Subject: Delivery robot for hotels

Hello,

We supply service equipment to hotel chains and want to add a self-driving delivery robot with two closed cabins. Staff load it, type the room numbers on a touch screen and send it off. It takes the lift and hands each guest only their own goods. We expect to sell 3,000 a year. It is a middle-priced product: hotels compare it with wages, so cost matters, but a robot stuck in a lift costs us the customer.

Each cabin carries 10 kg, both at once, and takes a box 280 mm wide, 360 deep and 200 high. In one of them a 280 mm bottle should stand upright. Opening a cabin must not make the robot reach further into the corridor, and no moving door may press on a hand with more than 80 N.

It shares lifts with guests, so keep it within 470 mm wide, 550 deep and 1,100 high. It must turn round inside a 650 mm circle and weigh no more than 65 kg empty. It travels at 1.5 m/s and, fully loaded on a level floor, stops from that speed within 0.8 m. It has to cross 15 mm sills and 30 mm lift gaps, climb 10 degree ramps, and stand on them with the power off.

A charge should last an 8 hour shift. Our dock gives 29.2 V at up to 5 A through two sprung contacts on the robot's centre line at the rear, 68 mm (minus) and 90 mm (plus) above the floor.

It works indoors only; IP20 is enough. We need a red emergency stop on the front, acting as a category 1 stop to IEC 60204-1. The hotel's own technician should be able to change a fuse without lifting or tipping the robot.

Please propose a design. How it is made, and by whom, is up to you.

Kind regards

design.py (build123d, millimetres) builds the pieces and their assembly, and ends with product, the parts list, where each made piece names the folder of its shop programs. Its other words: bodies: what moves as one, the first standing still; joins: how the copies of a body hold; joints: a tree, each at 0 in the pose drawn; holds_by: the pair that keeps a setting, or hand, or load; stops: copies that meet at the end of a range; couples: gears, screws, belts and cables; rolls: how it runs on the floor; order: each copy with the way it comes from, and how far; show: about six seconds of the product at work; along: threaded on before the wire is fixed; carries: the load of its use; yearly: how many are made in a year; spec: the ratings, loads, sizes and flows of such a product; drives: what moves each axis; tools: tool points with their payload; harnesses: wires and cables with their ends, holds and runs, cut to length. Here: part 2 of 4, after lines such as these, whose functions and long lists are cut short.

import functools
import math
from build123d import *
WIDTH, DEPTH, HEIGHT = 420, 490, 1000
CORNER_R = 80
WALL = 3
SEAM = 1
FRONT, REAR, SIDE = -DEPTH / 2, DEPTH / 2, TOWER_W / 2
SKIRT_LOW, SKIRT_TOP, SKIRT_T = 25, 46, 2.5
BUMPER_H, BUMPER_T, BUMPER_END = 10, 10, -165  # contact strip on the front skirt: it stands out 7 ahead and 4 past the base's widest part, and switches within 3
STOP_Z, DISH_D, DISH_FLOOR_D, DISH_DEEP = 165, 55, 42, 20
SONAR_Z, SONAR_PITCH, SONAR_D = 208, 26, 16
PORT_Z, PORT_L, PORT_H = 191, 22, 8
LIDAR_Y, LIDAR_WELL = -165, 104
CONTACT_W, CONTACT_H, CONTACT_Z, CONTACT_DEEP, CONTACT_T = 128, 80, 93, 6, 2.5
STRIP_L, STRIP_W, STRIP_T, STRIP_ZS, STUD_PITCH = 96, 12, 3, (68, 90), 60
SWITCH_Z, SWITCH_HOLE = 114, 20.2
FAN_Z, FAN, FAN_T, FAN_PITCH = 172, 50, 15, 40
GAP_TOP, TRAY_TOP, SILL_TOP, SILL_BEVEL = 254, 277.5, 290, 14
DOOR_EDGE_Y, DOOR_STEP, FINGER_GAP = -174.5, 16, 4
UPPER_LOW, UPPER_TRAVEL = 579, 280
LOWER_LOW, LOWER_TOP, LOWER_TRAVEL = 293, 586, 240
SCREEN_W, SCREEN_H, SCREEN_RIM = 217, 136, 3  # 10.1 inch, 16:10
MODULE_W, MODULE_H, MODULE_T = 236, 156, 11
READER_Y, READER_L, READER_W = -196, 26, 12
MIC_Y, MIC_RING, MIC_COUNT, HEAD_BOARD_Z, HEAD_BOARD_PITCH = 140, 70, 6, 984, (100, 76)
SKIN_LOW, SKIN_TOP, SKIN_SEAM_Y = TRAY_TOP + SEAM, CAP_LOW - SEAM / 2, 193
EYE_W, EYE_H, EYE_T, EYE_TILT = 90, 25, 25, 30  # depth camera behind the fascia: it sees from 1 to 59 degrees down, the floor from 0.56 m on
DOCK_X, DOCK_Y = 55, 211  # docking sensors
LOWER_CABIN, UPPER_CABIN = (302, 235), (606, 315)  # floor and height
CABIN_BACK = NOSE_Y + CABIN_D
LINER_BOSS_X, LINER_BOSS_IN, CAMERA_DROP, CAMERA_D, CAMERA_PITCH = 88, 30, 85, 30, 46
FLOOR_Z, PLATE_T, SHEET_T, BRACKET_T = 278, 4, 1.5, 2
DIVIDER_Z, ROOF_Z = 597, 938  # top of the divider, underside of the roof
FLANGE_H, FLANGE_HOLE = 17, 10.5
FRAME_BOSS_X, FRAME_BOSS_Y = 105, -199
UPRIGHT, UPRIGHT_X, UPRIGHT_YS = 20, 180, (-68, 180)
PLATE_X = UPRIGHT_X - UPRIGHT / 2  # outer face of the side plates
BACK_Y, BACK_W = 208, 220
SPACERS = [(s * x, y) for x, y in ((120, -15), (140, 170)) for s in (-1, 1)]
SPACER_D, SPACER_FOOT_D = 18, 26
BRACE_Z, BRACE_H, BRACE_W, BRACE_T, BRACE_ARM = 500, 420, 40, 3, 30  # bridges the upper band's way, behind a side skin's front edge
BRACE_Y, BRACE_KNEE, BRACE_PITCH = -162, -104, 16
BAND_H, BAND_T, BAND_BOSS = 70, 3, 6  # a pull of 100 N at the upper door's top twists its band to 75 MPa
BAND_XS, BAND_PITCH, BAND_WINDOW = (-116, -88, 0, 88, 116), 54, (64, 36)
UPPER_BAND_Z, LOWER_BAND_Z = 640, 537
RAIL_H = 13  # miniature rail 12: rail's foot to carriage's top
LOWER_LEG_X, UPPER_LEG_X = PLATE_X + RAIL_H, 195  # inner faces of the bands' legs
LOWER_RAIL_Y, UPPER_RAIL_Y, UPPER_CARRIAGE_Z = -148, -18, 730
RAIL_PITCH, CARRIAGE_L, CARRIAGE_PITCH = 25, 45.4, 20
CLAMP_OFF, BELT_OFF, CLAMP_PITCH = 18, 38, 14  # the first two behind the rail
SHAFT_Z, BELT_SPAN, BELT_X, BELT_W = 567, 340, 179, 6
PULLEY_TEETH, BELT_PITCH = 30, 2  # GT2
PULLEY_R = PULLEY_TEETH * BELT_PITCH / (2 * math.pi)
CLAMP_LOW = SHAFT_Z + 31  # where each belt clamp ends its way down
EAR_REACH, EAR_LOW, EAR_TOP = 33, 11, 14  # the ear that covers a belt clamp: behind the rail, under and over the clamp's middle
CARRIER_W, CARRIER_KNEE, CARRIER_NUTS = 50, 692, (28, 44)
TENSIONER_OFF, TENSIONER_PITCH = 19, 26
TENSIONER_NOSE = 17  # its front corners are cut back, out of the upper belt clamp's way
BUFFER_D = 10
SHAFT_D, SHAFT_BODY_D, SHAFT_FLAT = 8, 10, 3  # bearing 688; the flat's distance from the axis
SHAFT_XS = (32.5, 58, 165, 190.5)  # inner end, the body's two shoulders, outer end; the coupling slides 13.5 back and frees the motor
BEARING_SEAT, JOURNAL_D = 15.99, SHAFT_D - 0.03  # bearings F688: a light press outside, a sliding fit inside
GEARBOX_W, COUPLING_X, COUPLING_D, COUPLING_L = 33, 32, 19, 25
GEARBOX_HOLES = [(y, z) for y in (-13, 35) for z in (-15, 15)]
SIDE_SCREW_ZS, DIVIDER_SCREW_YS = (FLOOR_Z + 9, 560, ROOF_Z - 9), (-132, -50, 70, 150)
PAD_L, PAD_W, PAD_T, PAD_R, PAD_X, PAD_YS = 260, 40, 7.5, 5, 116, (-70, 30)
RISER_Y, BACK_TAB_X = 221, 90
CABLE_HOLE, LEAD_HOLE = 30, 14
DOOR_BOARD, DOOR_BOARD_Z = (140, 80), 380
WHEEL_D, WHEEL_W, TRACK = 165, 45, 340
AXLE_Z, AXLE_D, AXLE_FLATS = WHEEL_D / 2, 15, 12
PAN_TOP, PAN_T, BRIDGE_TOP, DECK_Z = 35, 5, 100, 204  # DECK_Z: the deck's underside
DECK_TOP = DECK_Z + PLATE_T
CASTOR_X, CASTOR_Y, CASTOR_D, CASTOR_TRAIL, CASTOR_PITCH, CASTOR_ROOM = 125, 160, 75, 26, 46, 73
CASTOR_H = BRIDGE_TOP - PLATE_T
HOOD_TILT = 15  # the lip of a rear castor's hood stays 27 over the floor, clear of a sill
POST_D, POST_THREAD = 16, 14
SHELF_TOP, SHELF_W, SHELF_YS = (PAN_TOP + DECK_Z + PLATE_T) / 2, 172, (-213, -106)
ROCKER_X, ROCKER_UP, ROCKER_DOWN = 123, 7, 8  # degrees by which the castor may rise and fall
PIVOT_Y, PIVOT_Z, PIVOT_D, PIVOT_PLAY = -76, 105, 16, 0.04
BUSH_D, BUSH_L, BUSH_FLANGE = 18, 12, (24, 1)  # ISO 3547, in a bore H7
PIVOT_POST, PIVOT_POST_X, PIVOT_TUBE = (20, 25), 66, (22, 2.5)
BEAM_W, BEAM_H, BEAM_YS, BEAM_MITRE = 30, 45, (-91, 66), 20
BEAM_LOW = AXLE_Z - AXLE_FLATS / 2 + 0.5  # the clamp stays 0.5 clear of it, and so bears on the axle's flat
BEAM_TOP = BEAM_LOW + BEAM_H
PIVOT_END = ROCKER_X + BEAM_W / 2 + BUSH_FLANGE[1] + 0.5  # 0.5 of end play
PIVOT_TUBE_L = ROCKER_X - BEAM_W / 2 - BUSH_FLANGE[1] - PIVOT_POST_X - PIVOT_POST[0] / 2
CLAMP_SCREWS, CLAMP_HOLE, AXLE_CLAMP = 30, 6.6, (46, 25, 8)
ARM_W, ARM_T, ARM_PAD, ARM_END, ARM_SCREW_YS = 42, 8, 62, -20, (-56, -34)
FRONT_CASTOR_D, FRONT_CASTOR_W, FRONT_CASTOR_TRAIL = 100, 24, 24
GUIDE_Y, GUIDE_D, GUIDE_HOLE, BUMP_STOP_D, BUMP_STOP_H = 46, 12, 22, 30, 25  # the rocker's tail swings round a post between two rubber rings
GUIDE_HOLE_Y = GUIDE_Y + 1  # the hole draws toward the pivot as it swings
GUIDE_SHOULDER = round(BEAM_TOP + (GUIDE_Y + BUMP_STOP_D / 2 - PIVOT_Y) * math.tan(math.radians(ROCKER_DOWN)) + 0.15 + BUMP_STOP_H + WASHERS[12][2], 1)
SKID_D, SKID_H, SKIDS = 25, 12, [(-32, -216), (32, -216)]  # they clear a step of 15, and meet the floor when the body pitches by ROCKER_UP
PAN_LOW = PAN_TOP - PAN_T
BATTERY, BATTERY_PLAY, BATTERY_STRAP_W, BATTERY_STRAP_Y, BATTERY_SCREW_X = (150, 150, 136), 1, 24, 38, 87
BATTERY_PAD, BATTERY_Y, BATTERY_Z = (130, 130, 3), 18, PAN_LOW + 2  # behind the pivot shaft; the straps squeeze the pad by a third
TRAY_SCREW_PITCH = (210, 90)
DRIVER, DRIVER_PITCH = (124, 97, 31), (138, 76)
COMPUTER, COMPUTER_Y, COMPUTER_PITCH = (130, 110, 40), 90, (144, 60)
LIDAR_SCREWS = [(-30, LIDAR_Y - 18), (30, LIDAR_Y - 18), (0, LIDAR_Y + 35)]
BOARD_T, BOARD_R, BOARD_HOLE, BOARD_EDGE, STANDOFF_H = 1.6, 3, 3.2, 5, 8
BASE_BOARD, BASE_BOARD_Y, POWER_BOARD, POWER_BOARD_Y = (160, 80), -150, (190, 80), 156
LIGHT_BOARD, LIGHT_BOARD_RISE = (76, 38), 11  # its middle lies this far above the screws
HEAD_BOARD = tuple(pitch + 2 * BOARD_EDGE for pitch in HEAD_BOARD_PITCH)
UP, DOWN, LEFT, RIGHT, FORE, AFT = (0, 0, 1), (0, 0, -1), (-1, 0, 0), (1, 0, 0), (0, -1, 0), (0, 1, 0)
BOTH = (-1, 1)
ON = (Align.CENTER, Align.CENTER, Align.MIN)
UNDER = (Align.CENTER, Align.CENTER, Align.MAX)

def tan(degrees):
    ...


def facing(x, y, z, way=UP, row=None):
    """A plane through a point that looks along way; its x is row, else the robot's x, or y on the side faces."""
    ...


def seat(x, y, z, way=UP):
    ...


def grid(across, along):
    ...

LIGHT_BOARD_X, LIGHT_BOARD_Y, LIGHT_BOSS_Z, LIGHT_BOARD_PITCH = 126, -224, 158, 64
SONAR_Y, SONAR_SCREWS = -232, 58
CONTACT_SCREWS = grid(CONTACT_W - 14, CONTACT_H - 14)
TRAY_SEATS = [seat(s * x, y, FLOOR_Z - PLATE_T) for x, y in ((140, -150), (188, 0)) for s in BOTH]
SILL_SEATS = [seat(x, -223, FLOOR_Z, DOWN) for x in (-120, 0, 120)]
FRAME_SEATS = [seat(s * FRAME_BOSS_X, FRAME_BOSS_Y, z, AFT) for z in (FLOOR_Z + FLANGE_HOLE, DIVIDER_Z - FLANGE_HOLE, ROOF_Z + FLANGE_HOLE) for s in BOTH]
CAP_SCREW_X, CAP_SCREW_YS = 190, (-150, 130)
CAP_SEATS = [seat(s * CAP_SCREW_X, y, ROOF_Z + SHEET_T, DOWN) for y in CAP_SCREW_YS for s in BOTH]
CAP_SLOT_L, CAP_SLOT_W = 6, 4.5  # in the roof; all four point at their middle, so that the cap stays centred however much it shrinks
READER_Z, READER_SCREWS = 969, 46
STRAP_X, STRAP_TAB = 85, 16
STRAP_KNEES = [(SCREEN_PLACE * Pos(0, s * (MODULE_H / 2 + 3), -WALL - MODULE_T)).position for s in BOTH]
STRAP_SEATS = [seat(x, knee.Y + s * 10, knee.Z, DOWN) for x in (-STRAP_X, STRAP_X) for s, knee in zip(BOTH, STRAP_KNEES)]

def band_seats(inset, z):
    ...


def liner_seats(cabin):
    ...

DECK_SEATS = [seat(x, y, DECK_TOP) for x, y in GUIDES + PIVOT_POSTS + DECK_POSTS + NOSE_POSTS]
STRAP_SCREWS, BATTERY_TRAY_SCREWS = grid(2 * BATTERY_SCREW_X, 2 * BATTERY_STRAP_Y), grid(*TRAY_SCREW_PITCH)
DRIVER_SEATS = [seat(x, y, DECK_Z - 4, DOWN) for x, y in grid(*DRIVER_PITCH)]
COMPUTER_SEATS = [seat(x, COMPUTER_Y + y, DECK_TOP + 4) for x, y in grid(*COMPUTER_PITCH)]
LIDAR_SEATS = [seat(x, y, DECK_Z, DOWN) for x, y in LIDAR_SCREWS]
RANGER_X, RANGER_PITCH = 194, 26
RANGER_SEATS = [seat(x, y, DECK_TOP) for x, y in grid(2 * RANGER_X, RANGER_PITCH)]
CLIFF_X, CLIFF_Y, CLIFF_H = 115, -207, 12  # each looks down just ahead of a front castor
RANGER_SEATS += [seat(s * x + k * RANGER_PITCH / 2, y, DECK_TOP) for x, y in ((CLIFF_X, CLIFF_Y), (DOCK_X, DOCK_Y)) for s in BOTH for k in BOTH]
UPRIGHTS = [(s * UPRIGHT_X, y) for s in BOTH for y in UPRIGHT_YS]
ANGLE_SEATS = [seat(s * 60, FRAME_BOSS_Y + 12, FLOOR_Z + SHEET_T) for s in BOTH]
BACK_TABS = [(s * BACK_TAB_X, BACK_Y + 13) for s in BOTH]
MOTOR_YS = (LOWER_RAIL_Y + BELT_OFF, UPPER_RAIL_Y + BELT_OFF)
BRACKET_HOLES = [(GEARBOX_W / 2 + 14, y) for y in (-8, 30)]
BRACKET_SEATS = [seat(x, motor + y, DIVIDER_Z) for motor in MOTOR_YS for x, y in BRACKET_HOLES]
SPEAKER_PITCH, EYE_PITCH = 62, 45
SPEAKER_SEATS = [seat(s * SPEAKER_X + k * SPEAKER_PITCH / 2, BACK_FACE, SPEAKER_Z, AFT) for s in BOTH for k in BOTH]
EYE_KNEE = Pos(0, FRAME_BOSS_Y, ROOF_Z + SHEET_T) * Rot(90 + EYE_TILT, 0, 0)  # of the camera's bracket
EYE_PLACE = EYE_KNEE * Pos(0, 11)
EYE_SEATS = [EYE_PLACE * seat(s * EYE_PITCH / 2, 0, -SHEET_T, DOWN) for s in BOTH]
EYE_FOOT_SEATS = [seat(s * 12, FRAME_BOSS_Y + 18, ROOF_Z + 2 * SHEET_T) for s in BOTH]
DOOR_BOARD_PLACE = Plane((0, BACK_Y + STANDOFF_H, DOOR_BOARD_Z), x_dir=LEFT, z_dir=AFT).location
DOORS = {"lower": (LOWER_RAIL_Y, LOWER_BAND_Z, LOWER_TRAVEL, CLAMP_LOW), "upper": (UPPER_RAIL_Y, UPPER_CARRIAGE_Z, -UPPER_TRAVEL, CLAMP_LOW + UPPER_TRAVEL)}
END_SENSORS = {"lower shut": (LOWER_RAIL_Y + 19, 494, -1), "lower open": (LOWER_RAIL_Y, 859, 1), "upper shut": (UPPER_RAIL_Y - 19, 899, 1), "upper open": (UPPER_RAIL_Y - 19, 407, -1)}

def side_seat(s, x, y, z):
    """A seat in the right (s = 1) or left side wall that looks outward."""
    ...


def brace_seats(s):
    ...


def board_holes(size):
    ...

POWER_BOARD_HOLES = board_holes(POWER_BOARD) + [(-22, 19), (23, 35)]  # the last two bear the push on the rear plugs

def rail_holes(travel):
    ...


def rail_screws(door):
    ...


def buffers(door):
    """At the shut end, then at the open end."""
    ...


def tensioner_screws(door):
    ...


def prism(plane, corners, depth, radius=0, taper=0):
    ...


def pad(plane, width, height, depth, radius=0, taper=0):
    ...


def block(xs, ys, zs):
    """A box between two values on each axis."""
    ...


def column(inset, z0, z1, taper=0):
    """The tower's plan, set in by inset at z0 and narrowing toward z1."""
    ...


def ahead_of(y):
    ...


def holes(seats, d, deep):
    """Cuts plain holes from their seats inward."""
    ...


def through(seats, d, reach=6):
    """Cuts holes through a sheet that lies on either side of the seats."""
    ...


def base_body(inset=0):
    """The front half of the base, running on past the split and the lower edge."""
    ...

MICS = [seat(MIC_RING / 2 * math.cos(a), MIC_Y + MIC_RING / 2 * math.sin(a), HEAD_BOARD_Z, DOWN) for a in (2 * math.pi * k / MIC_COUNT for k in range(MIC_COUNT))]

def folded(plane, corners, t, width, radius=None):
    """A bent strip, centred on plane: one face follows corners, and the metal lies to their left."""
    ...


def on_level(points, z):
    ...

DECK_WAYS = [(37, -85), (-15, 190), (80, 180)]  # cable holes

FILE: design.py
def make_deck():
    with BuildPart() as deck:
        with BuildSketch(Plane.XY.offset(DECK_Z)):
            RectangleRounded(400, 436, 60)
            with Locations(*DECK_WAYS):
                Circle(CABLE_HOLE / 2, mode=Mode.SUBTRACT)
            with Locations((30, 180)):  # air from the computer to the fan
                with GridLocations(14, 0, 4, 1):
                    SlotOverall(40, 7, rotation=90, mode=Mode.SUBTRACT)
        extrude(amount=PLATE_T)
        through(DECK_SEATS, 6.6)
        through(on_level(SPACERS, DECK_Z), 9)
        through(DRIVER_SEATS + COMPUTER_SEATS, 4, 9)
        through(LIDAR_SEATS + RANGER_SEATS, 3.4)
    return deck.part


def make_battery_tray():
    """It is screwed under the pan, and comes down with the battery."""
    end = BATTERY[1] / 2 + BATTERY_PLAY + BRACKET_T
    with BuildPart() as tray:
        add(folded(Plane.YZ, [(-end, 28), (-end, 0), (end, 0), (end, 28)], BRACKET_T, BATTERY[0] - 14))
        add(pad(Plane.XY, TRAY_SCREW_PITCH[0] + 16, TRAY_SCREW_PITCH[1] + 44, BRACKET_T, 4))
        through(on_level(STRAP_SCREWS + BATTERY_TRAY_SCREWS, 0), 4.5)
    return tray.part


def make_battery_strap():
    x, foot, top = BATTERY[0] / 2 + BATTERY_PLAY, BATTERY_SCREW_X + 7, BATTERY_Z + BATTERY[2] - PAN_LOW
    with BuildPart() as strap:
        add(folded(Plane.XZ, [(-foot, 0), (-x, 0), (-x, top), (x, top), (x, 0), (foot, 0)], SHEET_T, BATTERY_STRAP_W))
        through([seat(s * BATTERY_SCREW_X, 0, 0) for s in BOTH], 5.4)
    return strap.part


def riser_hole(z):
    return pad(facing(0, RISER_Y, z - 6), 110, 22, 12, 11)


def make_floor_plate():
    with BuildPart() as plate:
        add(column(WALL + 1, FLOOR_Z - PLATE_T, FLOOR_Z))
        add(riser_hole(FLOOR_Z), mode=Mode.SUBTRACT)
        through(on_level(SPACERS, FLOOR_Z), 9)
        through(on_level(UPRIGHTS, FLOOR_Z), 5.5)
        through(TRAY_SEATS + SILL_SEATS, 4.2)
        through(ANGLE_SEATS + on_level(BACK_TABS, FLOOR_Z), 4)
    return plate.part


def front_flange(z, up):
    """The flange that the cabin frame is screwed to; z is the face of its plate that it turns away from."""
    corners = [(FRAME_BOSS_Y, z + up * FLANGE_H), (FRAME_BOSS_Y, z), (FRAME_BOSS_Y + 20, z)]
    return folded(Plane.YZ, corners[::up], SHEET_T, 2 * FRAME_BOSS_X + 30)


def make_frame_angle():
    with BuildPart() as angle:
        add(front_flange(FLOOR_Z, 1))
        through(FRAME_SEATS[:2], 4.2)
        through(ANGLE_SEATS, 4.5)
    return angle.part


DIVIDER_X = PLATE_X - PLATE_T


def make_divider():
    low, front, back = DIVIDER_Z - FLANGE_H, -160, 190
    with BuildPart() as divider:
        add(folded(Plane.XZ.offset(-(front + back) / 2), [(DIVIDER_X, low - 2), (DIVIDER_X, DIVIDER_Z), (-DIVIDER_X, DIVIDER_Z), (-DIVIDER_X, low - 2)], SHEET_T, back - front))
        add(front_flange(DIVIDER_Z, -1))
        add(block((-FRAME_BOSS_X - 15, FRAME_BOSS_X + 15), (FRAME_BOSS_Y + 10, front), (DIVIDER_Z - SHEET_T, DIVIDER_Z)))
        through(FRAME_SEATS[2:4], 4.2)
        through(BRACKET_SEATS, 3.4)
        through([side_seat(s, DIVIDER_X, y, DIVIDER_Z - FLANGE_HOLE) for s in BOTH for y in DIVIDER_SCREW_YS], 5.4)
        tips = [(y, z) for door in DOORS for y, z in rail_screws(door) if low < z < DIVIDER_Z]  # of the rails' screws
        through([side_seat(s, DIVIDER_X, *tip) for s in BOTH for tip in tips], 4.2)
    return divider.part


ROOF_WAYS = [(BELT_X, y + LEAD_HOLE) for y, _, way in END_SENSORS.values() if way > 0]  # for the end sensors' leads


def make_roof():
    with BuildPart() as roof:
        add(column(WALL + 0.5, ROOF_Z, ROOF_Z + SHEET_T) - ahead_of(-162))
        add(front_flange(ROOF_Z, 1))
        add(block((-FRAME_BOSS_X - 15, FRAME_BOSS_X + 15), (FRAME_BOSS_Y + 10, 0), (ROOF_Z, ROOF_Z + SHEET_T)))
        add(riser_hole(ROOF_Z), mode=Mode.SUBTRACT)
        add([block((s * PLATE_X, s * WIDTH), (SKIN_SEAM_Y - 4, DEPTH), (0, HEIGHT)) for s in BOTH], mode=Mode.SUBTRACT)  # for the side skins' flanges
        add(pad(facing(0, FRAME_BOSS_Y - 4, ROOF_Z - 1), EYE_W + 8, 20, FLANGE_H + 2, 2), mode=Mode.SUBTRACT)  # for the depth camera
        through(EYE_FOOT_SEATS, 4.2)
        through(on_level(ROOF_WAYS, ROOF_Z), LEAD_HOLE)
        through(on_level(UPRIGHTS, ROOF_Z), 5.5)
        through(FRAME_SEATS[4:], 4.2)
        through(on_level(BACK_TABS, ROOF_Z), 4.5)
        for x, y, z in (place.position for place in CAP_SEATS):
            with BuildSketch(facing(x, y, z, DOWN, (x, y - sum(CAP_SCREW_YS) / 2, 0))):
                SlotOverall(CAP_SLOT_L, CAP_SLOT_W)
            extrude(amount=SHEET_T, mode=Mode.SUBTRACT)
    return roof.part


def make_camera_bracket():
    knee, tip = EYE_KNEE.position, (EYE_PLACE * Pos(0, 7)).position
    with BuildPart() as bracket:
        add(folded(Plane.YZ, [(tip.Y, tip.Z), (knee.Y, knee.Z), (knee.Y + 26, knee.Z)], SHEET_T, EYE_PITCH + 10))
        through(EYE_SEATS + EYE_FOOT_SEATS, 3.4, 3)
    return bracket.part


def make_skin_brace():
    """The right one, about its middle height; turned over, it is the left one."""
    outer, foot, end = SIDE - WALL, PLATE_X + UPRIGHT + BRACE_T, UPRIGHT_YS[0] + UPRIGHT / 2
    with BuildPart() as brace:
        add(folded(Plane.XY, [(outer, BRACE_Y), (outer, BRACE_KNEE), (foot, BRACE_KNEE + 1.5 * (outer - foot)), (foot, end)], BRACE_T, BRACE_H))
        add(pad(facing(PLATE_X, end, 0, RIGHT), 2 * (end - BRACE_Y - BRACE_W), BRACE_H - 2 * BRACE_ARM, SIDE - PLATE_X, 4), mode=Mode.SUBTRACT)
        through([Pos(0, 0, -BRACE_Z) * place for place in brace_seats(1)], 4.5)
    return brace.part


def make_back_plate():
    tip = BACK_Y + 22
    with BuildPart() as plate:
        add(folded(Plane.YZ, [(tip, ROOF_Z), (BACK_Y, ROOF_Z), (BACK_Y, FLOOR_Z), (tip, FLOOR_Z)], SHEET_T, BACK_W))
        for z in (FLOOR_Z, ROOF_Z):  # the cables rise between the tabs
            add(pad(facing(0, BACK_Y - 1, z, AFT), 4 * BACK_TAB_X - BACK_W, 20, 30, 4), mode=Mode.SUBTRACT)
        for cabin in (LOWER_CABIN, UPPER_CABIN):
            add(pad(facing(0, BACK_Y - 1, sum(cabin) - CAMERA_DROP, AFT), 64, 44, 4, 5), mode=Mode.SUBTRACT)
            through(liner_seats(cabin), 4.2)
        through([seat(0, BACK_Y, SHAFT_Z, AFT)], CABLE_HOLE)
        through([DOOR_BOARD_PLACE * Pos(x, y) for x, y in board_holes(DOOR_BOARD)] + SPEAKER_SEATS, 4.2, 10)
        through(on_level(BACK_TABS, FLOOR_Z), 5)
        through(on_level(BACK_TABS, ROOF_Z), 5.4)
    return plate.part


SIDE_WAYS = [(y, FLOOR_Z + 14) for y, _, way in END_SENSORS.values() if way < 0]  # for the end sensors' leads


def make_side_plate():
    """Drawn flat: x is the robot's y, y its height."""
    with BuildPart() as plate:
        with BuildSketch():
            front, back = -164, UPRIGHT_YS[1] + UPRIGHT / 2
            with Locations(((front + back) / 2, (FLOOR_Z + ROOF_Z) / 2)):
                RectangleRounded(back - front, ROOF_Z - FLOOR_Z - 1, 3)
            with Locations((110, 425), (110, 765)):
                RectangleRounded(100, 240, 15, mode=Mode.SUBTRACT)
            drilled = {
                3: [p for door in DOORS for p in rail_screws(door) + buffers(door)] + [(y, z) for y, z, _ in END_SENSORS.values()],
                4: [p for door in DOORS for p in tensioner_screws(door)],
                4.5: [(y, z) for y in UPRIGHT_YS for z in SIDE_SCREW_ZS] + [(y, DIVIDER_Z - FLANGE_HOLE) for y in DIVIDER_SCREW_YS],
                LEAD_HOLE: SIDE_WAYS + [(y, SHAFT_Z + BELT_SPAN) for y in MOTOR_YS],
                BEARING_SEAT: [(y, SHAFT_Z) for y in MOTOR_YS],
            }
            for d, points in drilled.items():
                with Locations(*points):
                    Circle(d / 2, mode=Mode.SUBTRACT)
        extrude(amount=PLATE_T)
    return plate.part


def make_motor_bracket():
    """About the door motor's shaft, in the middle of the robot."""
    x, top = GEARBOX_W / 2, DIVIDER_Z - SHEET_T - SHAFT_Z
    with BuildPart() as bracket:
        add(folded(Plane.XZ.offset(-11), [(x + 22, top), (x, top), (x, -21)], BRACKET_T, 62))
        through([seat(x, 0, 0, RIGHT)], 13.4)
        through([seat(x, y, z, RIGHT) for y, z in GEARBOX_HOLES], 4.5)
        through(on_level(BRACKET_HOLES, top), 4.2)
    return bracket.part


def make_tensioner():
    with BuildPart() as plate:
        with BuildSketch() as outline:
            with Locations((8.5, 0)):
                Rectangle(37, 46)
            chamfer(outline.vertices().group_by(Axis.X)[0], TENSIONER_NOSE)
            fillet(outline.vertices(), 3)
            Circle(2, mode=Mode.SUBTRACT)
            with Locations(*[(TENSIONER_OFF, s * TENSIONER_PITCH / 2) for s in BOTH]):
                SlotOverall(10.5, 4.5, rotation=90, mode=Mode.SUBTRACT)
        extrude(amount=PLATE_T)
    return plate.part


LEG_T = {"lower": BAND_T, "upper": BRACKET_T}  # what lies on the carriages: the lower band, and the upper door's carriers


def carriage_seats(s, door):
    y, z, _, _ = DOORS[door]
    return [side_seat(s, LOWER_LEG_X + LEG_T[door], y + i, z + j) for i, j in grid(CARRIAGE_PITCH, CARRIAGE_PITCH)]


def clamp_seats(s, door):
    y, _, _, z = DOORS[door]
    return [side_seat(s, LOWER_LEG_X + LEG_T[door], y + CLAMP_OFF, z + k * CLAMP_PITCH / 2) for k in BOTH]


def leg_seats(s):
    return [side_seat(s, UPPER_LEG_X + BAND_T, UPPER_RAIL_Y + i, UPPER_BAND_Z + j) for i, j in grid(*CARRIER_NUTS)]


def band(inset, leg_x, leg_end, z, height):
    """The steel stiffener inside a door, whose legs reach back through the jambs."""
    x, y = leg_x + BAND_T, FRONT + inset + WALL + BAND_BOSS
    radius = CORNER_R - inset - WALL - BAND_BOSS - BAND_T
    return folded(Plane.XY.offset(z), [(-x, leg_end), (-x, y), (x, y), (x, leg_end)], BAND_T, height, radius)


def band_windows(z):
    """They lighten the middle of a band, which isn't twisted."""
    return [pad(facing(s * BAND_XS[-2] / 2, FRONT, z, AFT), *BAND_WINDOW, 40, 8) for s in BOTH]


def make_upper_band():
    with BuildPart() as stiffener:
        add(band(0, UPPER_LEG_X, UPPER_RAIL_Y + CARRIER_W / 2, UPPER_BAND_Z, BAND_H))
        add(band_windows(UPPER_BAND_Z), mode=Mode.SUBTRACT)
        through(band_seats(0, UPPER_BAND_Z), 3.4)
        through(leg_seats(-1) + leg_seats(1), 5)
    return stiffener.part


def make_lower_band():
    low, top = LOWER_BAND_Z - BAND_H / 2, CLAMP_LOW + EAR_TOP
    with BuildPart() as stiffener:
        add(band(DOOR_STEP, LOWER_LEG_X, LOWER_RAIL_Y + EAR_REACH, (low + top) / 2, top - low))
        add(pad(facing(-WIDTH, LOWER_RAIL_Y - 109, low + BAND_H + 50, RIGHT), 200, 100, 2 * WIDTH, 4), mode=Mode.SUBTRACT)  # leaves an ear for each belt clamp
        add(pad(facing(-WIDTH, LOWER_RAIL_Y + CARRIER_W / 2 + 50, CLAMP_LOW - EAR_LOW - 100, RIGHT), 100, 200, 2 * WIDTH, 4), mode=Mode.SUBTRACT)  # clears the pulleys
        add(band_windows(LOWER_BAND_Z), mode=Mode.SUBTRACT)
        through(band_seats(DOOR_STEP, LOWER_BAND_Z), 3.4)
        through([place for s in BOTH for place in carriage_seats(s, "lower") + clamp_seats(s, "lower")], 3.4)
    return stiffener.part


def make_door_carrier():
    """The right one, about its rail; it steps out over the lower door's gear to meet the upper band."""
    inner, outer = LOWER_LEG_X + BRACKET_T, UPPER_LEG_X
    corners = [(outer, UPPER_BAND_Z - BAND_H / 2), (outer, CARRIER_KNEE - (outer - inner)), (inner, CARRIER_KNEE), (inner, DOORS["upper"][3] + EAR_TOP)]
    about_rail = Pos(0, -UPPER_RAIL_Y)
    with BuildPart() as carrier:
        add(folded(Plane.XZ, corners, BRACKET_T, CARRIER_W))
        add(pad(facing(LOWER_LEG_X, 0, DOORS["upper"][3] + (EAR_TOP - EAR_LOW) / 2, RIGHT), 2 * EAR_REACH, EAR_TOP + EAR_LOW, BRACKET_T, 2))
        through([about_rail * place for place in carriage_seats(1, "upper")], 3.4)
        through([Pos(0, shift) * about_rail * place for place in clamp_seats(1, "upper") for shift in (0, -2 * CLAMP_OFF)], 3.4)
        through([about_rail * place for place in leg_seats(1)], 5.4)
    return carrier.part


def make_screen_strap():
    front, back = ((knee.Y, knee.Z) for knee in STRAP_KNEES)
    with BuildPart() as strap:
        add(folded(Plane.YZ, [(back[0] + STRAP_TAB, back[1]), back, front, (front[0] - STRAP_TAB, front[1])], SHEET_T, 18, 3))
        through([Pos(STRAP_X, 0) * place for place in STRAP_SEATS[:2]], 3.4)
    return strap.part


def make_charging_strip():
    with BuildPart() as strip:
        with BuildSketch():
            SlotOverall(STRIP_L, STRIP_W)
            with GridLocations(STUD_PITCH, 0, 2, 1):
                Circle(2, mode=Mode.SUBTRACT)
        extrude(amount=STRIP_T)
    return strip.part


STUDS = [(s * STUD_PITCH / 2, z) for z in STRIP_ZS for s in BOTH]


def make_contact_panel():
    with BuildPart() as panel:
        with BuildSketch():
            RectangleRounded(CONTACT_W, CONTACT_H, 6)
        extrude(amount=CONTACT_T, taper=2)
        for d, points in ((3.4, CONTACT_SCREWS), (4.4, [(x, z - CONTACT_Z) for x, z in STUDS]), (SWITCH_HOLE, [(0, SWITCH_Z - CONTACT_Z)])):
            through(on_level(points, 0), d)
    return panel.part


def foam_pad(length, width, thickness):
    with BuildPart() as foam:
        with BuildSketch():
            RectangleRounded(length, width, PAD_R)
        extrude(amount=thickness)
    return foam.part


def make_liner_pad():
    return foam_pad(PAD_L, PAD_W, PAD_T)


def make_battery_pad():
    return foam_pad(*BATTERY_PAD)


# ================================================================ machined pieces
def tapped_pillar(steps, thread):
    """A turned pillar of steps (diameter, length) from its foot up, chamfered, and tapped at both ends."""
    with BuildPart() as pillar:
        top = 0
        for d, length in steps:
            with Locations((0, 0, top)):
                Cylinder(d / 2, length, align=ON)
            top += length
        ends = pillar.faces().filter_by(Plane.XY).sort_by(Axis.Z)
        chamfer(ends[0].edges() + ends[-1].edges(), 0.5)
        holes([seat(0, 0, top), seat(0, 0, 0, DOWN)], thread, POST_THREAD)
    return pillar.part


SHORT_POST = [(POST_D, CASTOR_H - PAN_TOP)], 6
DECK_POST = [(POST_D, DECK_Z - BRIDGE_TOP)], 6
SHELF_POST = [(POST_D, DECK_Z - SHELF_TOP)], 6
GUIDE_POST = [(GUIDE_D, GUIDE_SHOULDER - PAN_TOP), (POST_D, DECK_Z - GUIDE_SHOULDER)], 6
PIVOT_SHAFT = [(PIVOT_D - PIVOT_PLAY, 2 * PIVOT_END)], 8
SPACER_FEET = (18.6, 17)  # front and rear: the top of each base shell settles on these shoulders
FRONT_SPACER, REAR_SPACER = (([(SPACER_FOOT_D, foot), (SPACER_D, FLOOR_Z - PLATE_T - DECK_TOP - foot)], 8) for foot in SPACER_FEET)


def make_short_post():
    return tapped_pillar(*SHORT_POST)


def make_deck_post():
    return tapped_pillar(*DECK_POST)


def make_shelf_post():
    return tapped_pillar(*SHELF_POST)


def make_pivot_shaft():
    return tapped_pillar(*PIVOT_SHAFT)

def make_pivot_post():
    length = DECK_Z - PAN_TOP
    with BuildPart() as post:
        Box(*PIVOT_POST, length, align=ON)
        through([seat(0, 0, PIVOT_Z - PAN_TOP, RIGHT)], PIVOT_D, PIVOT_POST[0])  # H7
        chamfer(post.edges().filter_by(GeomType.CIRCLE), 0.5)
        holes([seat(0, 0, length), seat(0, 0, 0, DOWN)], 6, POST_THREAD)
        holes([seat(0, -PIVOT_POST[1] / 2, PIVOT_Z - PAN_TOP, FORE)], 4, PIVOT_POST[1] / 2)
    return post.part


def make_pivot_tube():
    d, wall = PIVOT_TUBE
    return ring(d, d - 2 * wall, PIVOT_TUBE_L)


def make_guide_post():
    return tapped_pillar(*GUIDE_POST)


def make_front_spacer():
    return tapped_pillar(*FRONT_SPACER)


def make_rear_spacer():
    return tapped_pillar(*REAR_SPACER)


GROOVE_W = AXLE_D + 0.1


def make_axle_clamp():
    with BuildPart() as clamp:
        Box(*AXLE_CLAMP)
        with GridLocations(CLAMP_SCREWS, 0, 2, 1):
            Hole(CLAMP_HOLE / 2)
    return clamp.part


def make_wheel_carrier():
    """The rear half of a rocker, about the drive wheel's axle. Its nose is mitred to clear the castor."""
    (front, back), low, top = BEAM_YS, BEAM_LOW - AXLE_Z, BEAM_TOP - AXLE_Z
    lean = BEAM_H / 2 * tan(BEAM_MITRE)
    with BuildPart() as carrier:
        add(prism(Plane.YZ.offset(-BEAM_W / 2), [(front + lean, low), (back, low), (back, top), (front - lean, top)], BEAM_W))
        through([seat(0, PIVOT_Y, PIVOT_Z - AXLE_Z, RIGHT)], BUSH_D, BEAM_W)  # H7
        chamfer(carrier.edges().filter_by(GeomType.CIRCLE), 0.5)
        Box(BEAM_W, GROOVE_W, AXLE_FLATS, mode=Mode.SUBTRACT)
        holes([seat(0, s * CLAMP_SCREWS / 2, low, DOWN) for s in BOTH], 6, POST_THREAD)
        holes([seat(0, y, top) for y in ARM_SCREW_YS], 8, POST_THREAD)
        holes([seat(0, GUIDE_HOLE_Y, top)], GUIDE_HOLE, BEAM_H)
    return carrier.part


def upright_section():
    """A 20 x 20 profile with four slots 6, corner by corner."""
    half = [(0, 4.1), (3, 4.1), (5.6, 6.2), (5.6, 8.4), (3.1, 8.4), (3.1, 10), (9.2, 10)]
    face = [(-x, y) for x, y in half[:0:-1]] + half[1:]
    return [corner for turn in (lambda x, y: (x, y), lambda x, y: (y, -x), lambda x, y: (-x, -y), lambda x, y: (-y, x)) for corner in (turn(*p) for p in face)][::-1]


def make_upright():
    length = ROOF_Z - FLOOR_Z
    with BuildPart() as upright:
        with BuildSketch():
            Polygon(*upright_section(), align=None)
            Circle(2.1, mode=Mode.SUBTRACT)
        extrude(amount=length)
        holes([seat(0, 0, length), seat(0, 0, 0, DOWN)], 5, POST_THREAD + 2)
    return upright.part


SHAFT_FLAT_L = 9


def make_half_shaft():
    """Along z, which is its distance from the robot's middle."""
    start, low, high, end = SHAFT_XS
    with BuildPart() as shaft:
        with Locations((0, 0, start)):
            Cylinder(JOURNAL_D / 2, end - start, align=ON)
        chamfer(shaft.edges().filter_by(GeomType.CIRCLE), 0.5)
        with Locations((0, 0, low)):
            Cylinder(SHAFT_BODY_D / 2, high - low, align=ON)
        for zs in ((start, start + SHAFT_FLAT_L), (end - SHAFT_FLAT_L, end)):
            add(block((SHAFT_FLAT, SHAFT_D), (-SHAFT_D, SHAFT_D), zs), mode=Mode.SUBTRACT)
    return shaft.part


def ring(outer, inner, height):
    with BuildPart() as tube:
        with BuildSketch():
            Circle(outer / 2)
            Circle(inner / 2, mode=Mode.SUBTRACT)
        extrude(amount=height)
    return tube.part


# ================================================================ bare circuit boards
def bare_board(size, screws, ports=()):
    with BuildPart() as board:
        with BuildSketch():
            RectangleRounded(*size, BOARD_R)
            with Locations(*screws):
                Circle(BOARD_HOLE / 2, mode=Mode.SUBTRACT)
            for port in ports:
                with Locations(port):
                    Circle(0.25, mode=Mode.SUBTRACT)
        extrude(amount=BOARD_T)
    return board.part


LIGHT_BOARD_HOLES = [(s * LIGHT_BOARD_PITCH / 2, -LIGHT_BOARD_RISE) for s in BOTH]
MIC_PORTS = [(mic.position.X, MIC_Y - mic.position.Y) for mic in MICS]


def make_power_board():
    return bare_board(POWER_BOARD, POWER_BOARD_HOLES)


def make_base_board():
    return bare_board(BASE_BOARD, board_holes(BASE_BOARD))


def make_door_board():
    return bare_board(DOOR_BOARD, board_holes(DOOR_BOARD))


def make_head_board():
    return bare_board(HEAD_BOARD, board_holes(HEAD_BOARD), MIC_PORTS)


def make_light_board():
    return bare_board(LIGHT_BOARD, LIGHT_BOARD_HOLES)


def turned(corners):
    """A solid of revolution about z from its half section (radius, z)."""
    with BuildPart() as solid:
        with BuildSketch(Plane.XZ):
            with BuildLine():
                Polyline(*corners, close=True)
            make_face()
        revolve(axis=Axis.Z)
    return solid.part


# the sockets of the units, in their own coordinates: kind of plug, middle of the mouth, way out, and the row of pins where it is turned
MOUTHS = {"RJ45": (11.8, 7, 13), "USB-A": (12.5, 5.1, 12), "USB-C": (8.4, 2.6, 6.5), "XT60": (15.6, 7.9, 8), "MR30": (14, 6, 6), "Micro-Fit": (13.2, 7.2, 6), "U.FL": (3.4, 3.4, 0.8), "JST": (0, 5, 4.5)}
SOCKETS = {
    "Wheel driver": {"left phases": ("MR30", (-DRIVER[0] / 2, 12, -19), LEFT), "left encoder": ("Micro-Fit 2x4", (-DRIVER[0] / 2, -14, -19), LEFT), "can": ("JST PH 4", (18, -DRIVER[1] / 2, -19), FORE),
                     "right phases": ("MR30", (DRIVER[0] / 2, 12, -19), RIGHT), "right encoder": ("Micro-Fit 2x4", (DRIVER[0] / 2, -14, -19), RIGHT), "power": ("XT60", (30, DRIVER[1] / 2, -19), AFT)},
    "Computer": {"lidar": ("USB-A", (0, -COMPUTER[1] / 2, 12), FORE), "base": ("JST PH 3", (45, -COMPUTER[1] / 2, 12), FORE), "power": ("Micro-Fit 2x1", (-18, COMPUTER[1] / 2, 24), AFT),
                 "net": ("RJ45", (-42, COMPUTER[1] / 2, 16), AFT), "eye": ("USB-A", (42, COMPUTER[1] / 2, 16), AFT)},
    "Battery": {"power": ("XT60", (-10, BATTERY[1] / 2, BATTERY[2] - 14), AFT), "data": ("JST PH 3", (14, BATTERY[1] / 2, BATTERY[2] - 14), AFT)},
    "Lidar": {"usb": ("USB-C", (0, 50, 9), AFT)},
    "Sonar": {"plug": ("JST PH 4", (19, -10, -5.5), FORE)},
    "Side ranger": {"in": ("JST PH 4", (-18, -1, 6), LEFT), "out": ("JST PH 4", (18, -1, 6), RIGHT)},
    "Cliff sensor": {"plug": ("JST PH 4", (0, 7, -CLIFF_H / 2), AFT)},
    "Door motor": {"plug": ("JST PH 6", (98, 0, -16), DOWN, AFT)},
    "Cabin camera": {"plug": ("JST PH 4", (-18, -11, 6), LEFT)},
    "Depth camera": {"usb": ("USB-C", (36, 0, 0), DOWN)},
    "Fingerprint reader": {"plug": ("JST PH 4", (0, 9, -3.5), AFT)},
    "Screen": {"net": ("RJ45", (-65, MODULE_H / 2, -23), AFT), "lower camera": ("JST PH 4", (-44, MODULE_H / 2, -27), AFT), "upper camera": ("JST PH 4", (-28, MODULE_H / 2, -27), AFT),
               "supply": ("JST PH 2", (12, MODULE_H / 2, -22), AFT), "audio": ("JST PH 4", (-8, MODULE_H / 2, -22), AFT),
               "reader": ("JST PH 4", (0, 18, -20), FORE), "left aerial": ("U.FL", (-60, 36, -31), DOWN, AFT), "right aerial": ("U.FL", (60, 36, -31), DOWN, AFT)},
}
SOCKETS["Dock sensor"] = SOCKETS["Side ranger"]


def sockets(unit):
    """Cuts the mouths of a unit's sockets."""
    for kind, at, way, *row in SOCKETS[unit].values():
        width, height, deep = MOUTHS[kind.split()[0]]
        add(pad(facing(*at, way, *row).offset(-deep), width or 2 * int(kind.split()[-1]) + 2.4, height, deep + 1), mode=Mode.SUBTRACT)


AXLE_END, LEAD_OUT = -66, 12


def make_hub_stator():
    """Axle, 27-slot stator, brake and lead elbow; z runs outward from the wheel's middle."""
    with BuildPart() as stator:
        with BuildSketch():
            Circle(53)
            with PolarLocations(46, 27):
                Rectangle(16, 4, mode=Mode.SUBTRACT)
        extrude(amount=13, both=True)
        add(Pos(0, 0, 13) * ring(72, 38, 5.7))
        with Locations((0, 0, AXLE_END)):
            Cylinder(AXLE_D / 2, 20 - AXLE_END, align=ON)
        inner = ROCKER_X - TRACK / 2
        for s in BOTH:
            add(block((-AXLE_D, AXLE_D), (s * AXLE_FLATS / 2, s * AXLE_D), (inner - BEAM_W / 2 - 0.1, inner + BEAM_W / 2 + 0.1)), mode=Mode.SUBTRACT)
        add(pad(facing(-LEAD_OUT, 0, AXLE_END - 8, RIGHT), 12, 16, 20, 4))
    return stator.part


def make_hub_rotor():
    half, bore = WHEEL_W / 2, AXLE_D / 2 + 0.05
    return turned([(0, half), (56, half), (65, half - 2), (65, 2 - half), (56, -half), (bore, -half), (bore, -13.1), (18, -13.1), (18, -19), (53.5, -19), (53.5, 19), (18, 19), (18, 13.1), (bore, 13.1), (bore, 20.3), (0, 20.3)])


def make_hub_tyre():
    with BuildPart() as tyre:
        Cylinder(WHEEL_D / 2, WHEEL_W - 2)
        fillet(tyre.edges().filter_by(GeomType.CIRCLE), 8)
        Cylinder(65, WHEEL_W, mode=Mode.SUBTRACT)
        add([Pos(0, 0, z - 1) * ring(WHEEL_D + 2, WHEEL_D - 4, 2) for z in (-7, 7)], mode=Mode.SUBTRACT)
    return tyre.part


def castor_plate(pin):
    with BuildPart() as mount:
        add(pad(facing(0, 0, 0, DOWN), 60, 60, 2, 4))
        through(on_level(grid(CASTOR_PITCH, CASTOR_PITCH), 0), 6)
        Cylinder(21.6, 9, align=UNDER)  # ball race
        Cylinder(5, pin, align=UNDER)
    return mount.part


def make_castor_plate():
    return castor_plate(42.7)


def make_front_castor_plate():
    with BuildPart() as mount:
        add(castor_plate(18))
        with Locations((0, 0, -16.1)):  # head of the king pin
            Cylinder(9, 2, align=UNDER)
    return mount.part


FRONT_AXLE = Location((FRONT_CASTOR_TRAIL, 0, FRONT_CASTOR_D / 2 - BEAM_TOP), (90, 0, 0))


def make_front_castor_fork():
    (x, _, z), inside = FRONT_AXLE.position, FRONT_CASTOR_W / 2 + 2
    with BuildPart() as fork:
        with Locations((0, 0, -9.1)):
            Cylinder(24, 6.9, align=UNDER)
        for y in (inside, -inside - 2.5):
            add(prism(Plane.XZ.offset(y), [(-16, -10), (16, -10), (x + 11, z - 9), (x - 8, z - 9)], 2.5, 4))
        with Locations(FRONT_AXLE):
            Cylinder(4, 2 * inside + 7)
        Cylinder(5.1, 17, align=UNDER, mode=Mode.SUBTRACT)
    return fork.part


def make_front_castor_wheel():
    r, w = FRONT_CASTOR_D / 2, FRONT_CASTOR_W / 2
    half = [(4.05, w + 1.8), (13, w + 1.8), (15, 4), (r - 13, 4), (r - 11, w), (r, w)]
    with BuildPart() as wheel:
        add(turned(half + [(radius, -z) for radius, z in half[::-1]]))
        fillet(wheel.edges().filter_by(GeomType.CIRCLE).group_by(SortBy.RADIUS)[-1], 7)
    return wheel.part


def make_skid():
    with BuildPart() as skid:
        Cylinder(SKID_D / 2, SKID_H, align=ON)
        fillet(skid.edges().sort_by(Axis.Z)[-1], 5)
        Cylinder(3, 8, align=UNDER)
        hex_socket(SKID_H, 4, 4)
    return skid.part


def make_castor_hood():
    axle = Location((CASTOR_TRAIL, 0, CASTOR_D / 2 - CASTOR_H), (90, 0, 0))
    with BuildPart() as hood:
        with BuildSketch(axle):
            Circle(CASTOR_D / 2 + 3)
            Rectangle(3 * CASTOR_D, 3 * CASTOR_D, rotation=HOOD_TILT, align=(Align.CENTER, Align.MAX), mode=Mode.SUBTRACT)
        extrude(amount=30.5, both=True)
        with Locations((0, 0, -9.1)):
            Cylinder(11, 37.5, align=UNDER)
        with Locations(axle):
            Cylinder(22.5, 19)
            with Locations((0, 0, -20.25), (0, 0, 20.25)):
                Cylinder(CASTOR_D / 2 + 1, 21.5, mode=Mode.SUBTRACT)
            Cylinder(3, 54)
        Cylinder(5.1, 43, align=UNDER, mode=Mode.SUBTRACT)
    return hood.part


def make_castor_wheel():
    """z runs outward from the middle of the castor's axle."""
    r = CASTOR_D / 2
    with BuildPart() as wheel:
        add(turned([(3.1, 9.7), (r, 9.7), (r, 31), (27, 31), (27, 29.5), (9, 29.5), (9, 31), (0, 31), (0, 27.1), (3.1, 27.1)]))
        fillet(wheel.edges().filter_by(GeomType.CIRCLE).group_by(SortBy.RADIUS)[-1], 2.5)
    return wheel.part


def make_bush():
    """As pressed in: the wrapped strip closes to the bore that it is sold for."""
    (flange, t), r = BUSH_FLANGE, BUSH_D / 2
    return turned([(PIVOT_D / 2, t), (flange / 2, t), (flange / 2, 0), (r + 0.02, 0), (r + 0.02, t + 0.6 - BUSH_L), (r - 0.2, t - BUSH_L), (PIVOT_D / 2, t - BUSH_L)])


def make_bump_stop():
    return ring(BUMP_STOP_D, GUIDE_D - 0.2, BUMP_STOP_H)


def make_battery():
    with BuildPart() as pack:
        Box(*BATTERY, align=ON)
        fillet(pack.edges(), 5)
        sockets("Battery")
    return pack.part


def make_wheel_driver():
    with BuildPart() as driver:
        add(pad(facing(0, 0, 0, DOWN), DRIVER_PITCH[0] + 12, DRIVER[1], 4, 3))
        Box(*DRIVER, align=UNDER)
        through(on_level(grid(*DRIVER_PITCH), 0), 4.5)
        sockets("Wheel driver")
    return driver.part


def make_computer():
    with BuildPart() as computer:
        add(pad(Plane.XY, COMPUTER_PITCH[0] + 12, COMPUTER_PITCH[1] + 20, 4, 3))
        Box(*COMPUTER, align=ON)
        with Locations((0, 0, COMPUTER[2])):  # cooling fins
            with GridLocations(8, 0, 15, 1):
                Box(5, COMPUTER[1], 8, align=UNDER, mode=Mode.SUBTRACT)
        through(on_level(grid(*COMPUTER_PITCH), 0), 4.5)
        sockets("Computer")
    return computer.part


def make_lidar():
    top, plinth = GAP_TOP - 2 - DECK_TOP, LIDAR_WELL / 2 - 1
    with BuildPart() as lidar:
        add(turned([(0, 0), (plinth, 0), (plinth, 23), (plinth - 3, 26), (44, 26), (41, top - 2), (39, top), (0, top)]))
        holes([seat(x, y - LIDAR_Y, 0, DOWN) for x, y in LIDAR_SCREWS], 3, 7)
        add(block((-12, 12), (50, 55), (0, 18)), mode=Mode.SUBTRACT)
        sockets("Lidar")
    return lidar.part


def make_sonar():
    """About the board's front face, which looks along z."""
    with BuildPart() as sonar:
        add(pad(facing(0, 0, 0, DOWN), SONAR_SCREWS + 9, 20, BOARD_T, 2))
        add(block((12, 25.5), (-10, 0), (-9, 0)))
        with GridLocations(SONAR_PITCH, 0, 2, 1):
            add(turned([(0, 0), (SONAR_D / 2, 0), (SONAR_D / 2, 12.5), (SONAR_D / 2 - 1.2, 12.5), (SONAR_D / 2 - 1.2, 11.5), (0, 11.5)]))
        through([seat(s * SONAR_SCREWS / 2, 0, 0) for s in BOTH], 3.2)
        sockets("Sonar")
    return sonar.part


def ranger(reach):
    """About its screws, level with the window, which looks along z."""
    top = DECK_Z - PORT_Z
    with BuildPart() as sensor:
        add(block((-18, 18), (-7, top), (-4, 12)))
        add(pad(Plane.XY, PORT_L, PORT_H, reach - 0.3, PORT_H))
        holes([seat(s * RANGER_PITCH / 2, top, 0, AFT) for s in BOTH], 3, 7)
        sockets("Side ranger")
    return sensor.part


def make_side_ranger():
    return ranger(WIDTH / 2 - RANGER_X)


def make_dock_sensor():
    return ranger(REAR - DOCK_Y)


def make_cliff_sensor():
    """It hangs under z = 0 and looks down."""
    with BuildPart() as sensor:
        add(pad(facing(0, 0, 0, DOWN), 36, 14, CLIFF_H, 2))
        holes([seat(s * 5, 0, -CLIFF_H, DOWN) for s in BOTH], 8, 0.6)
        holes([seat(s * RANGER_PITCH / 2, 0, 0) for s in BOTH], 3, 7)
        sockets("Cliff sensor")
    return sensor.part


def make_contact_strip():
    with BuildPart() as strip:
        add(base_body(WALL - BUMPER_T) & block((-WIDTH, WIDTH), (-DEPTH, BUMPER_END), (SKIRT_LOW, SKIRT_LOW + BUMPER_H)))
        add(base_body(WALL), mode=Mode.SUBTRACT)
    return strip.part


STOP_TRAVEL, STOP_TAB_PITCH, SWITCH_TAB_PITCH = 4, 4.8, 7


def make_stop_body():
    with BuildPart() as body:
        add(turned([(0, -30), (10, -30), (10, -13), (11, -13), (11, 0), (19, 0), (19, 2), (17.5, 3.5), (8.1, 3.5), (8.1, -STOP_TRAVEL - 2), (0, -STOP_TRAVEL - 2)]))
        with Locations((0, 0, -30)):
            with GridLocations(STOP_TAB_PITCH, 0, 4, 1):
                Box(0.5, 2.8, 7, align=UNDER)
    return body.part


def make_stop_head():
    with BuildPart() as head:
        add(turned([(0, -2), (8, -2), (8, 8), (15.5, 8), (15.5, DISH_DEEP), (0, DISH_DEEP)]))
        fillet(head.edges().group_by(Axis.Z)[-1], 5)
        with BuildSketch(Plane.XY.offset(DISH_DEEP)):  # the arrows of the twist release
            for angle in (0, 120, 240):
                SlotArc(CenterArc((0, 0), 7, angle, 75), 1.4)
        extrude(amount=-0.6, mode=Mode.SUBTRACT)
    return head.part


def make_stop_nut():
    with BuildPart() as nut:
        add(ring(29, 22, 6))
        with PolarLocations(14.5, 12):
            Cylinder(1.4, 6, align=ON, mode=Mode.SUBTRACT)
    return nut.part


def make_power_switch():
    with BuildPart() as switch:
        add(turned([(0, -14), (9.5, -14), (10, -CONTACT_T - 4), (10.5, -CONTACT_T), (10, -CONTACT_T), (10, 0), (11.5, 0), (11, 1.5), (8.5, 1.5), (8.5, -3), (0, -3)]))
        with Locations(*[(k * SWITCH_TAB_PITCH, 0, -14) for k in (-1, 0, 1)]):
            Box(0.8, 4.8, 8, align=UNDER)
    return switch.part


def make_switch_rocker():
    with BuildPart() as rocker:
        with Locations((0, 0, -3)):
            Cylinder(8.3, 8, align=ON)
        split(bisect_by=Plane((0, 0, 2), z_dir=(0, tan(10), 1)), keep=Keep.BOTTOM)
    return rocker.part


def make_fan():
    with BuildPart() as fan:
        with BuildSketch():
            RectangleRounded(FAN, FAN, 4)
            Circle(FAN / 2 - 1.5, mode=Mode.SUBTRACT)
            Circle(12)
            with GridLocations(FAN_PITCH, FAN_PITCH, 2, 2):
                Circle(1.7, mode=Mode.SUBTRACT)
        extrude(amount=FAN_T)
        with PolarLocations(17.7, 4):  # struts
            Box(13, 2.5, 2, align=ON)
        with Locations((0, 0, 8.5)):
            with PolarLocations(16.5, 7):
                Box(11, 11, 1, rotation=(40, 0, 0))
    return fan.part


def make_door_motor():
    """Worm gearbox, motor and encoder, about the middle of the output shaft, which runs along z."""
    with BuildPart() as motor:
        add(pad(facing(11, 0, -GEARBOX_W / 2), 58, 40, GEARBOX_W, 3))
        with Locations((0, 0, GEARBOX_W / 2)):
            Cylinder(6.5, 1.5, align=ON)
        with Locations(seat(40, 0, 0, RIGHT)):
            Cylinder(15.75, 52, align=ON)
        add(block((92, 104), (-16, 16), (-16, 16)))
        Cylinder(SHAFT_D / 2 + 0.05, 2 * GEARBOX_W, mode=Mode.SUBTRACT)
        holes([seat(x, y, GEARBOX_W / 2) for x, y in GEARBOX_HOLES], 4, 7.5)
        sockets("Door motor")
    return motor.part


def make_motor_shaft():
    end = GEARBOX_W / 2 + 15
    with BuildPart() as shaft:
        Cylinder(SHAFT_D / 2, 2 * end)
        chamfer(shaft.edges().filter_by(GeomType.CIRCLE), 0.4)
        add([block((SHAFT_FLAT, SHAFT_D), (-SHAFT_D, SHAFT_D), (s * (end - 12), s * end)) for s in BOTH], mode=Mode.SUBTRACT)
    return shaft.part


def make_coupling():
    with BuildPart() as coupling:
        add(Pos(0, 0, -COUPLING_L / 2) * ring(COUPLING_D, SHAFT_D, COUPLING_L))
        holes([seat(COUPLING_D / 2, 0, z, RIGHT) for z in (-6, 6)], 4, COUPLING_D / 2)
        for k, angle in enumerate((0, 180, 90, 270)):  # the slits that let it give
            add(Rot(0, 0, angle) * Pos(3, 0, 1.6 * k - 2.4) * Box(COUPLING_D, COUPLING_D, 0.6, mode=Mode.PRIVATE), mode=Mode.SUBTRACT)
    return coupling.part


def toothed_wheel(bore):
    """A flanged GT2 wheel about the middle of its teeth."""
    with BuildPart() as wheel:
        with BuildSketch():
            Circle(PULLEY_R - 0.254)
            with PolarLocations(PULLEY_R - 0.254, PULLEY_TEETH):
                Rectangle(1.5, 1.25, mode=Mode.SUBTRACT)
        extrude(amount=3.5, both=True)
        with Locations((0, 0, -4), (0, 0, 4)):
            Cylinder(11, 1)
        Cylinder(bore / 2, 9, mode=Mode.SUBTRACT)
    return wheel.part


def make_pulley():
    with BuildPart() as pulley:
        add([toothed_wheel(SHAFT_D), Pos(0, 0, 4.5) * ring(16, SHAFT_D, 7)])
        holes([seat(8, 0, 8, RIGHT)], 4, 8)
    return pulley.part


def make_idler():
    return toothed_wheel(5.04)


def make_idler_screw():
    with BuildPart() as screw:
        add(turned([(0, -8), (2, -8), (2, 0), (2.5, 0), (2.5, 10), (4.5, 10), (4.5, 14), (0, 14)]))
        hex_socket(14, 3, 2.5)
    return screw.part


def belt_point(run, out):
    """A point of the belt, run along its pitch line from the start of a strand, and out from that line."""
    half = BELT_SPAN + math.pi * PULLEY_R
    side, run = (1, run) if run < half else (-1, run - half)
    turn = max(run - BELT_SPAN, 0) / PULLEY_R
    return side * (PULLEY_R + out) * math.cos(turn), side * (min(run, BELT_SPAN) - BELT_SPAN / 2 + (PULLEY_R + out) * math.sin(turn))


def make_belt():
    teeth = 2 * BELT_SPAN // BELT_PITCH + PULLEY_TEETH
    inside = [belt_point((k + 0.5) * BELT_PITCH + along, out) for k in range(teeth) for along, out in ((-0.6, -0.24), (-0.35, -0.95), (0.35, -0.95), (0.6, -0.24))]
    with BuildPart() as belt:
        with BuildSketch(mode=Mode.PRIVATE) as back:
            SlotCenterToCenter(BELT_SPAN, 2 * (PULLEY_R + 0.38), rotation=90)
        extrude(Pos(0, 0, -BELT_W / 2) * Face(back.sketch.face().outer_wire(), [Wire.make_polygon(inside)]), amount=BELT_W, dir=UP, clean=False)
    return belt.part


def make_belt_clamp():
    """About its screws; the ear that it is screwed to shuts its toothed slot."""
    strand = BELT_OFF - CLAMP_OFF - PULLEY_R
    with BuildPart() as clamp:
        add(pad(facing(5, 0, 0, DOWN), 20, 22, 8.7, 1.5))
        with BuildSketch():
            with Locations((strand - 0.07, 0)):
                Rectangle(0.66, 22)
            with Locations((strand + 0.5, 0)):
                with GridLocations(0, BELT_PITCH, 1, 11):
                    Rectangle(1, 1.25)
        extrude(amount=BELT_X - BELT_W / 2 - LOWER_LEG_X - 0.2, mode=Mode.SUBTRACT)
        holes([seat(0, s * CLAMP_PITCH / 2, 0) for s in BOTH], 3, 9)
    return clamp.part


def make_bearing_outer():
    return turned([(5.35, 1), (9, 1), (9, 0), (8, 0), (8, -4), (5.35, -4)])


def make_bearing_inner():
    return turned([(SHAFT_D / 2, 1), (5.3, 1), (5.3, -4), (SHAFT_D / 2, -4)])


def rail_section(play=0):
    half = [(6 + play, 0), (6 + play, 4.5), (5 + play, 5.3), (5 + play, 6), (6 + play, 6.8), (6 + play, 8 + play)]
    return half + [(-x, z) for x, z in half[::-1]]


def rail(travel):
    length = math.floor(travel + CARRIAGE_L)
    with BuildPart() as bar:
        add(prism(Plane.XZ.offset(-length / 2), rail_section(), length))
        with Locations(*[(0, along, 8) for along in rail_holes(travel)]):
            CounterBoreHole(1.75, 3, 4)
    return bar.part


def make_upper_rail():
    return rail(UPPER_TRAVEL)


def make_lower_rail():
    return rail(LOWER_TRAVEL)


def make_carriage():
    with BuildPart() as carriage:
        add(block((-13.5, 13.5), (-CARRIAGE_L / 2, CARRIAGE_L / 2), (3, RAIL_H)))
        add(prism(Plane.XZ.offset(-CARRIAGE_L), rail_section(0.05), 2 * CARRIAGE_L), mode=Mode.SUBTRACT)
        holes(on_level(grid(CARRIAGE_PITCH, CARRIAGE_PITCH), RAIL_H), 3, 4)
    return carriage.part


def make_buffer():
    return turned([(0, -PLATE_T), (1.5, -PLATE_T), (1.5, 0), (BUFFER_D / 2, 0), (BUFFER_D / 2, 9), (BUFFER_D / 2 - 1, 10), (0, 10)])


def make_end_sensor():
    """About its screw; the sensing face looks along z at -y, the lead leaves at +y."""
    with BuildPart() as sensor:
        add(prism(Plane.YZ.offset(-6), [(-18, 0), (5, 0), (5, 4.5), (-4, 4.5), (-4, RAIL_H - 1), (-18, RAIL_H - 1)], 12))
        through([seat(0, 0, 0)], 3.2)
    return sensor.part


def make_cabin_camera():
    """Its lens and ring of lamps look along -z."""
    front = CABIN_BACK - BACK_Y
    with BuildPart() as camera:
        add([pad(Plane.XY, CAMERA_PITCH + 10, 14, 2, 3), pad(Plane.XY, 36, 36, 10, 3)])
        add(turned([(0, 0), (CAMERA_D / 2, 0), (CAMERA_D / 2, front), (6, front), (4, front + 1.5), (0, front + 1.5)]))
        through([seat(s * CAMERA_PITCH / 2, 0, 0) for s in BOTH], 3.2)
        sockets("Cabin camera")
    return camera.part


def make_depth_camera():
    with BuildPart() as camera:
        add(pad(Plane.XY, EYE_W, EYE_H, EYE_T, EYE_H))
        holes([seat(x, 0, EYE_T) for x in (-30, -8, 12, 30)], 9, 0.6)
        holes([seat(s * EYE_PITCH / 2, 0, 0, DOWN) for s in BOTH], 3, 6)
        sockets("Depth camera")
    return camera.part


def make_speaker():
    with BuildPart() as speaker:
        add([pad(Plane.XY, SPEAKER_PITCH + 9, 12, 2, 3), pad(Plane.XY, 52, 40, 28, 4)])
        with Locations((0, 0, 28)):
            Cone(7, 17, 4, align=UNDER, mode=Mode.SUBTRACT)
        through([seat(s * SPEAKER_PITCH / 2, 0, 0) for s in BOTH], 3.4)
    return speaker.part


def make_screen_module():
    """The touch panel computer, about the middle of its face."""
    with BuildPart() as module:
        add(pad(facing(0, 0, -WALL, DOWN), MODULE_W, MODULE_H, MODULE_T, 4))
        add(pad(facing(0, 0, -WALL), SCREEN_W + 2 * SCREEN_RIM, SCREEN_H + 2 * SCREEN_RIM, WALL, 3))
        Box(SCREEN_W + 2 * SEAM, SCREEN_H + 2 * SEAM, 1, align=UNDER, mode=Mode.SUBTRACT)
        add(block((-75, 75), (18, MODULE_H / 2), (-31, -WALL)))
        sockets("Screen")
    return module.part


def make_screen_glass():
    with BuildPart() as glass:
        Box(SCREEN_W, SCREEN_H, 1, align=UNDER)
    return glass.part


def make_fingerprint_reader():
    with BuildPart() as reader:
        add([pad(facing(0, 0, 0, DOWN), READER_SCREWS + 9, 12, 2, 3), pad(facing(0, 0, 0, DOWN), 34, 18, 7, 2), pad(Plane.XY, READER_L, READER_W, 9, READER_W)])
        through([seat(s * READER_SCREWS / 2, 0, 0) for s in BOTH], 3.2)
        sockets("Fingerprint reader")
    return reader.part


def make_antenna():
    return pad(Plane.XY, 14, 45, 0.6, 1)


MOUNT_H = 4


def make_tie_mount():
    with BuildPart() as mount:
        add([pad(Plane.XY, 13, 13, 1.2, 1.5), pad(Plane.XY, 6, 8, MOUNT_H)])
        add(block((-4, 4), (-2, 2), (1.2, 2.8)), mode=Mode.SUBTRACT)
    return mount.part


def make_grommet(hole, panel):
    """The panel lies under z = 0."""
    section = [(-2, 2), (2, 2), (2, 0), (0, 0), (0, -panel), (0.8, -panel), (-0.5, -panel - 2), (-2, -panel - 2)]
    return turned([(hole / 2 + out, z) for out, z in section])


# ---------------------------------------------------------------- standard fasteners
def hex_socket(z, flats, deep):
    add(prism(Plane.XY.offset(z - deep), hexagon(flats), deep), mode=Mode.SUBTRACT)


def hexagon(flats):
    return [(flats / math.sqrt(3) * math.cos(k * math.pi / 3), flats / math.sqrt(3) * math.sin(k * math.pi / 3)) for k in range(6)]
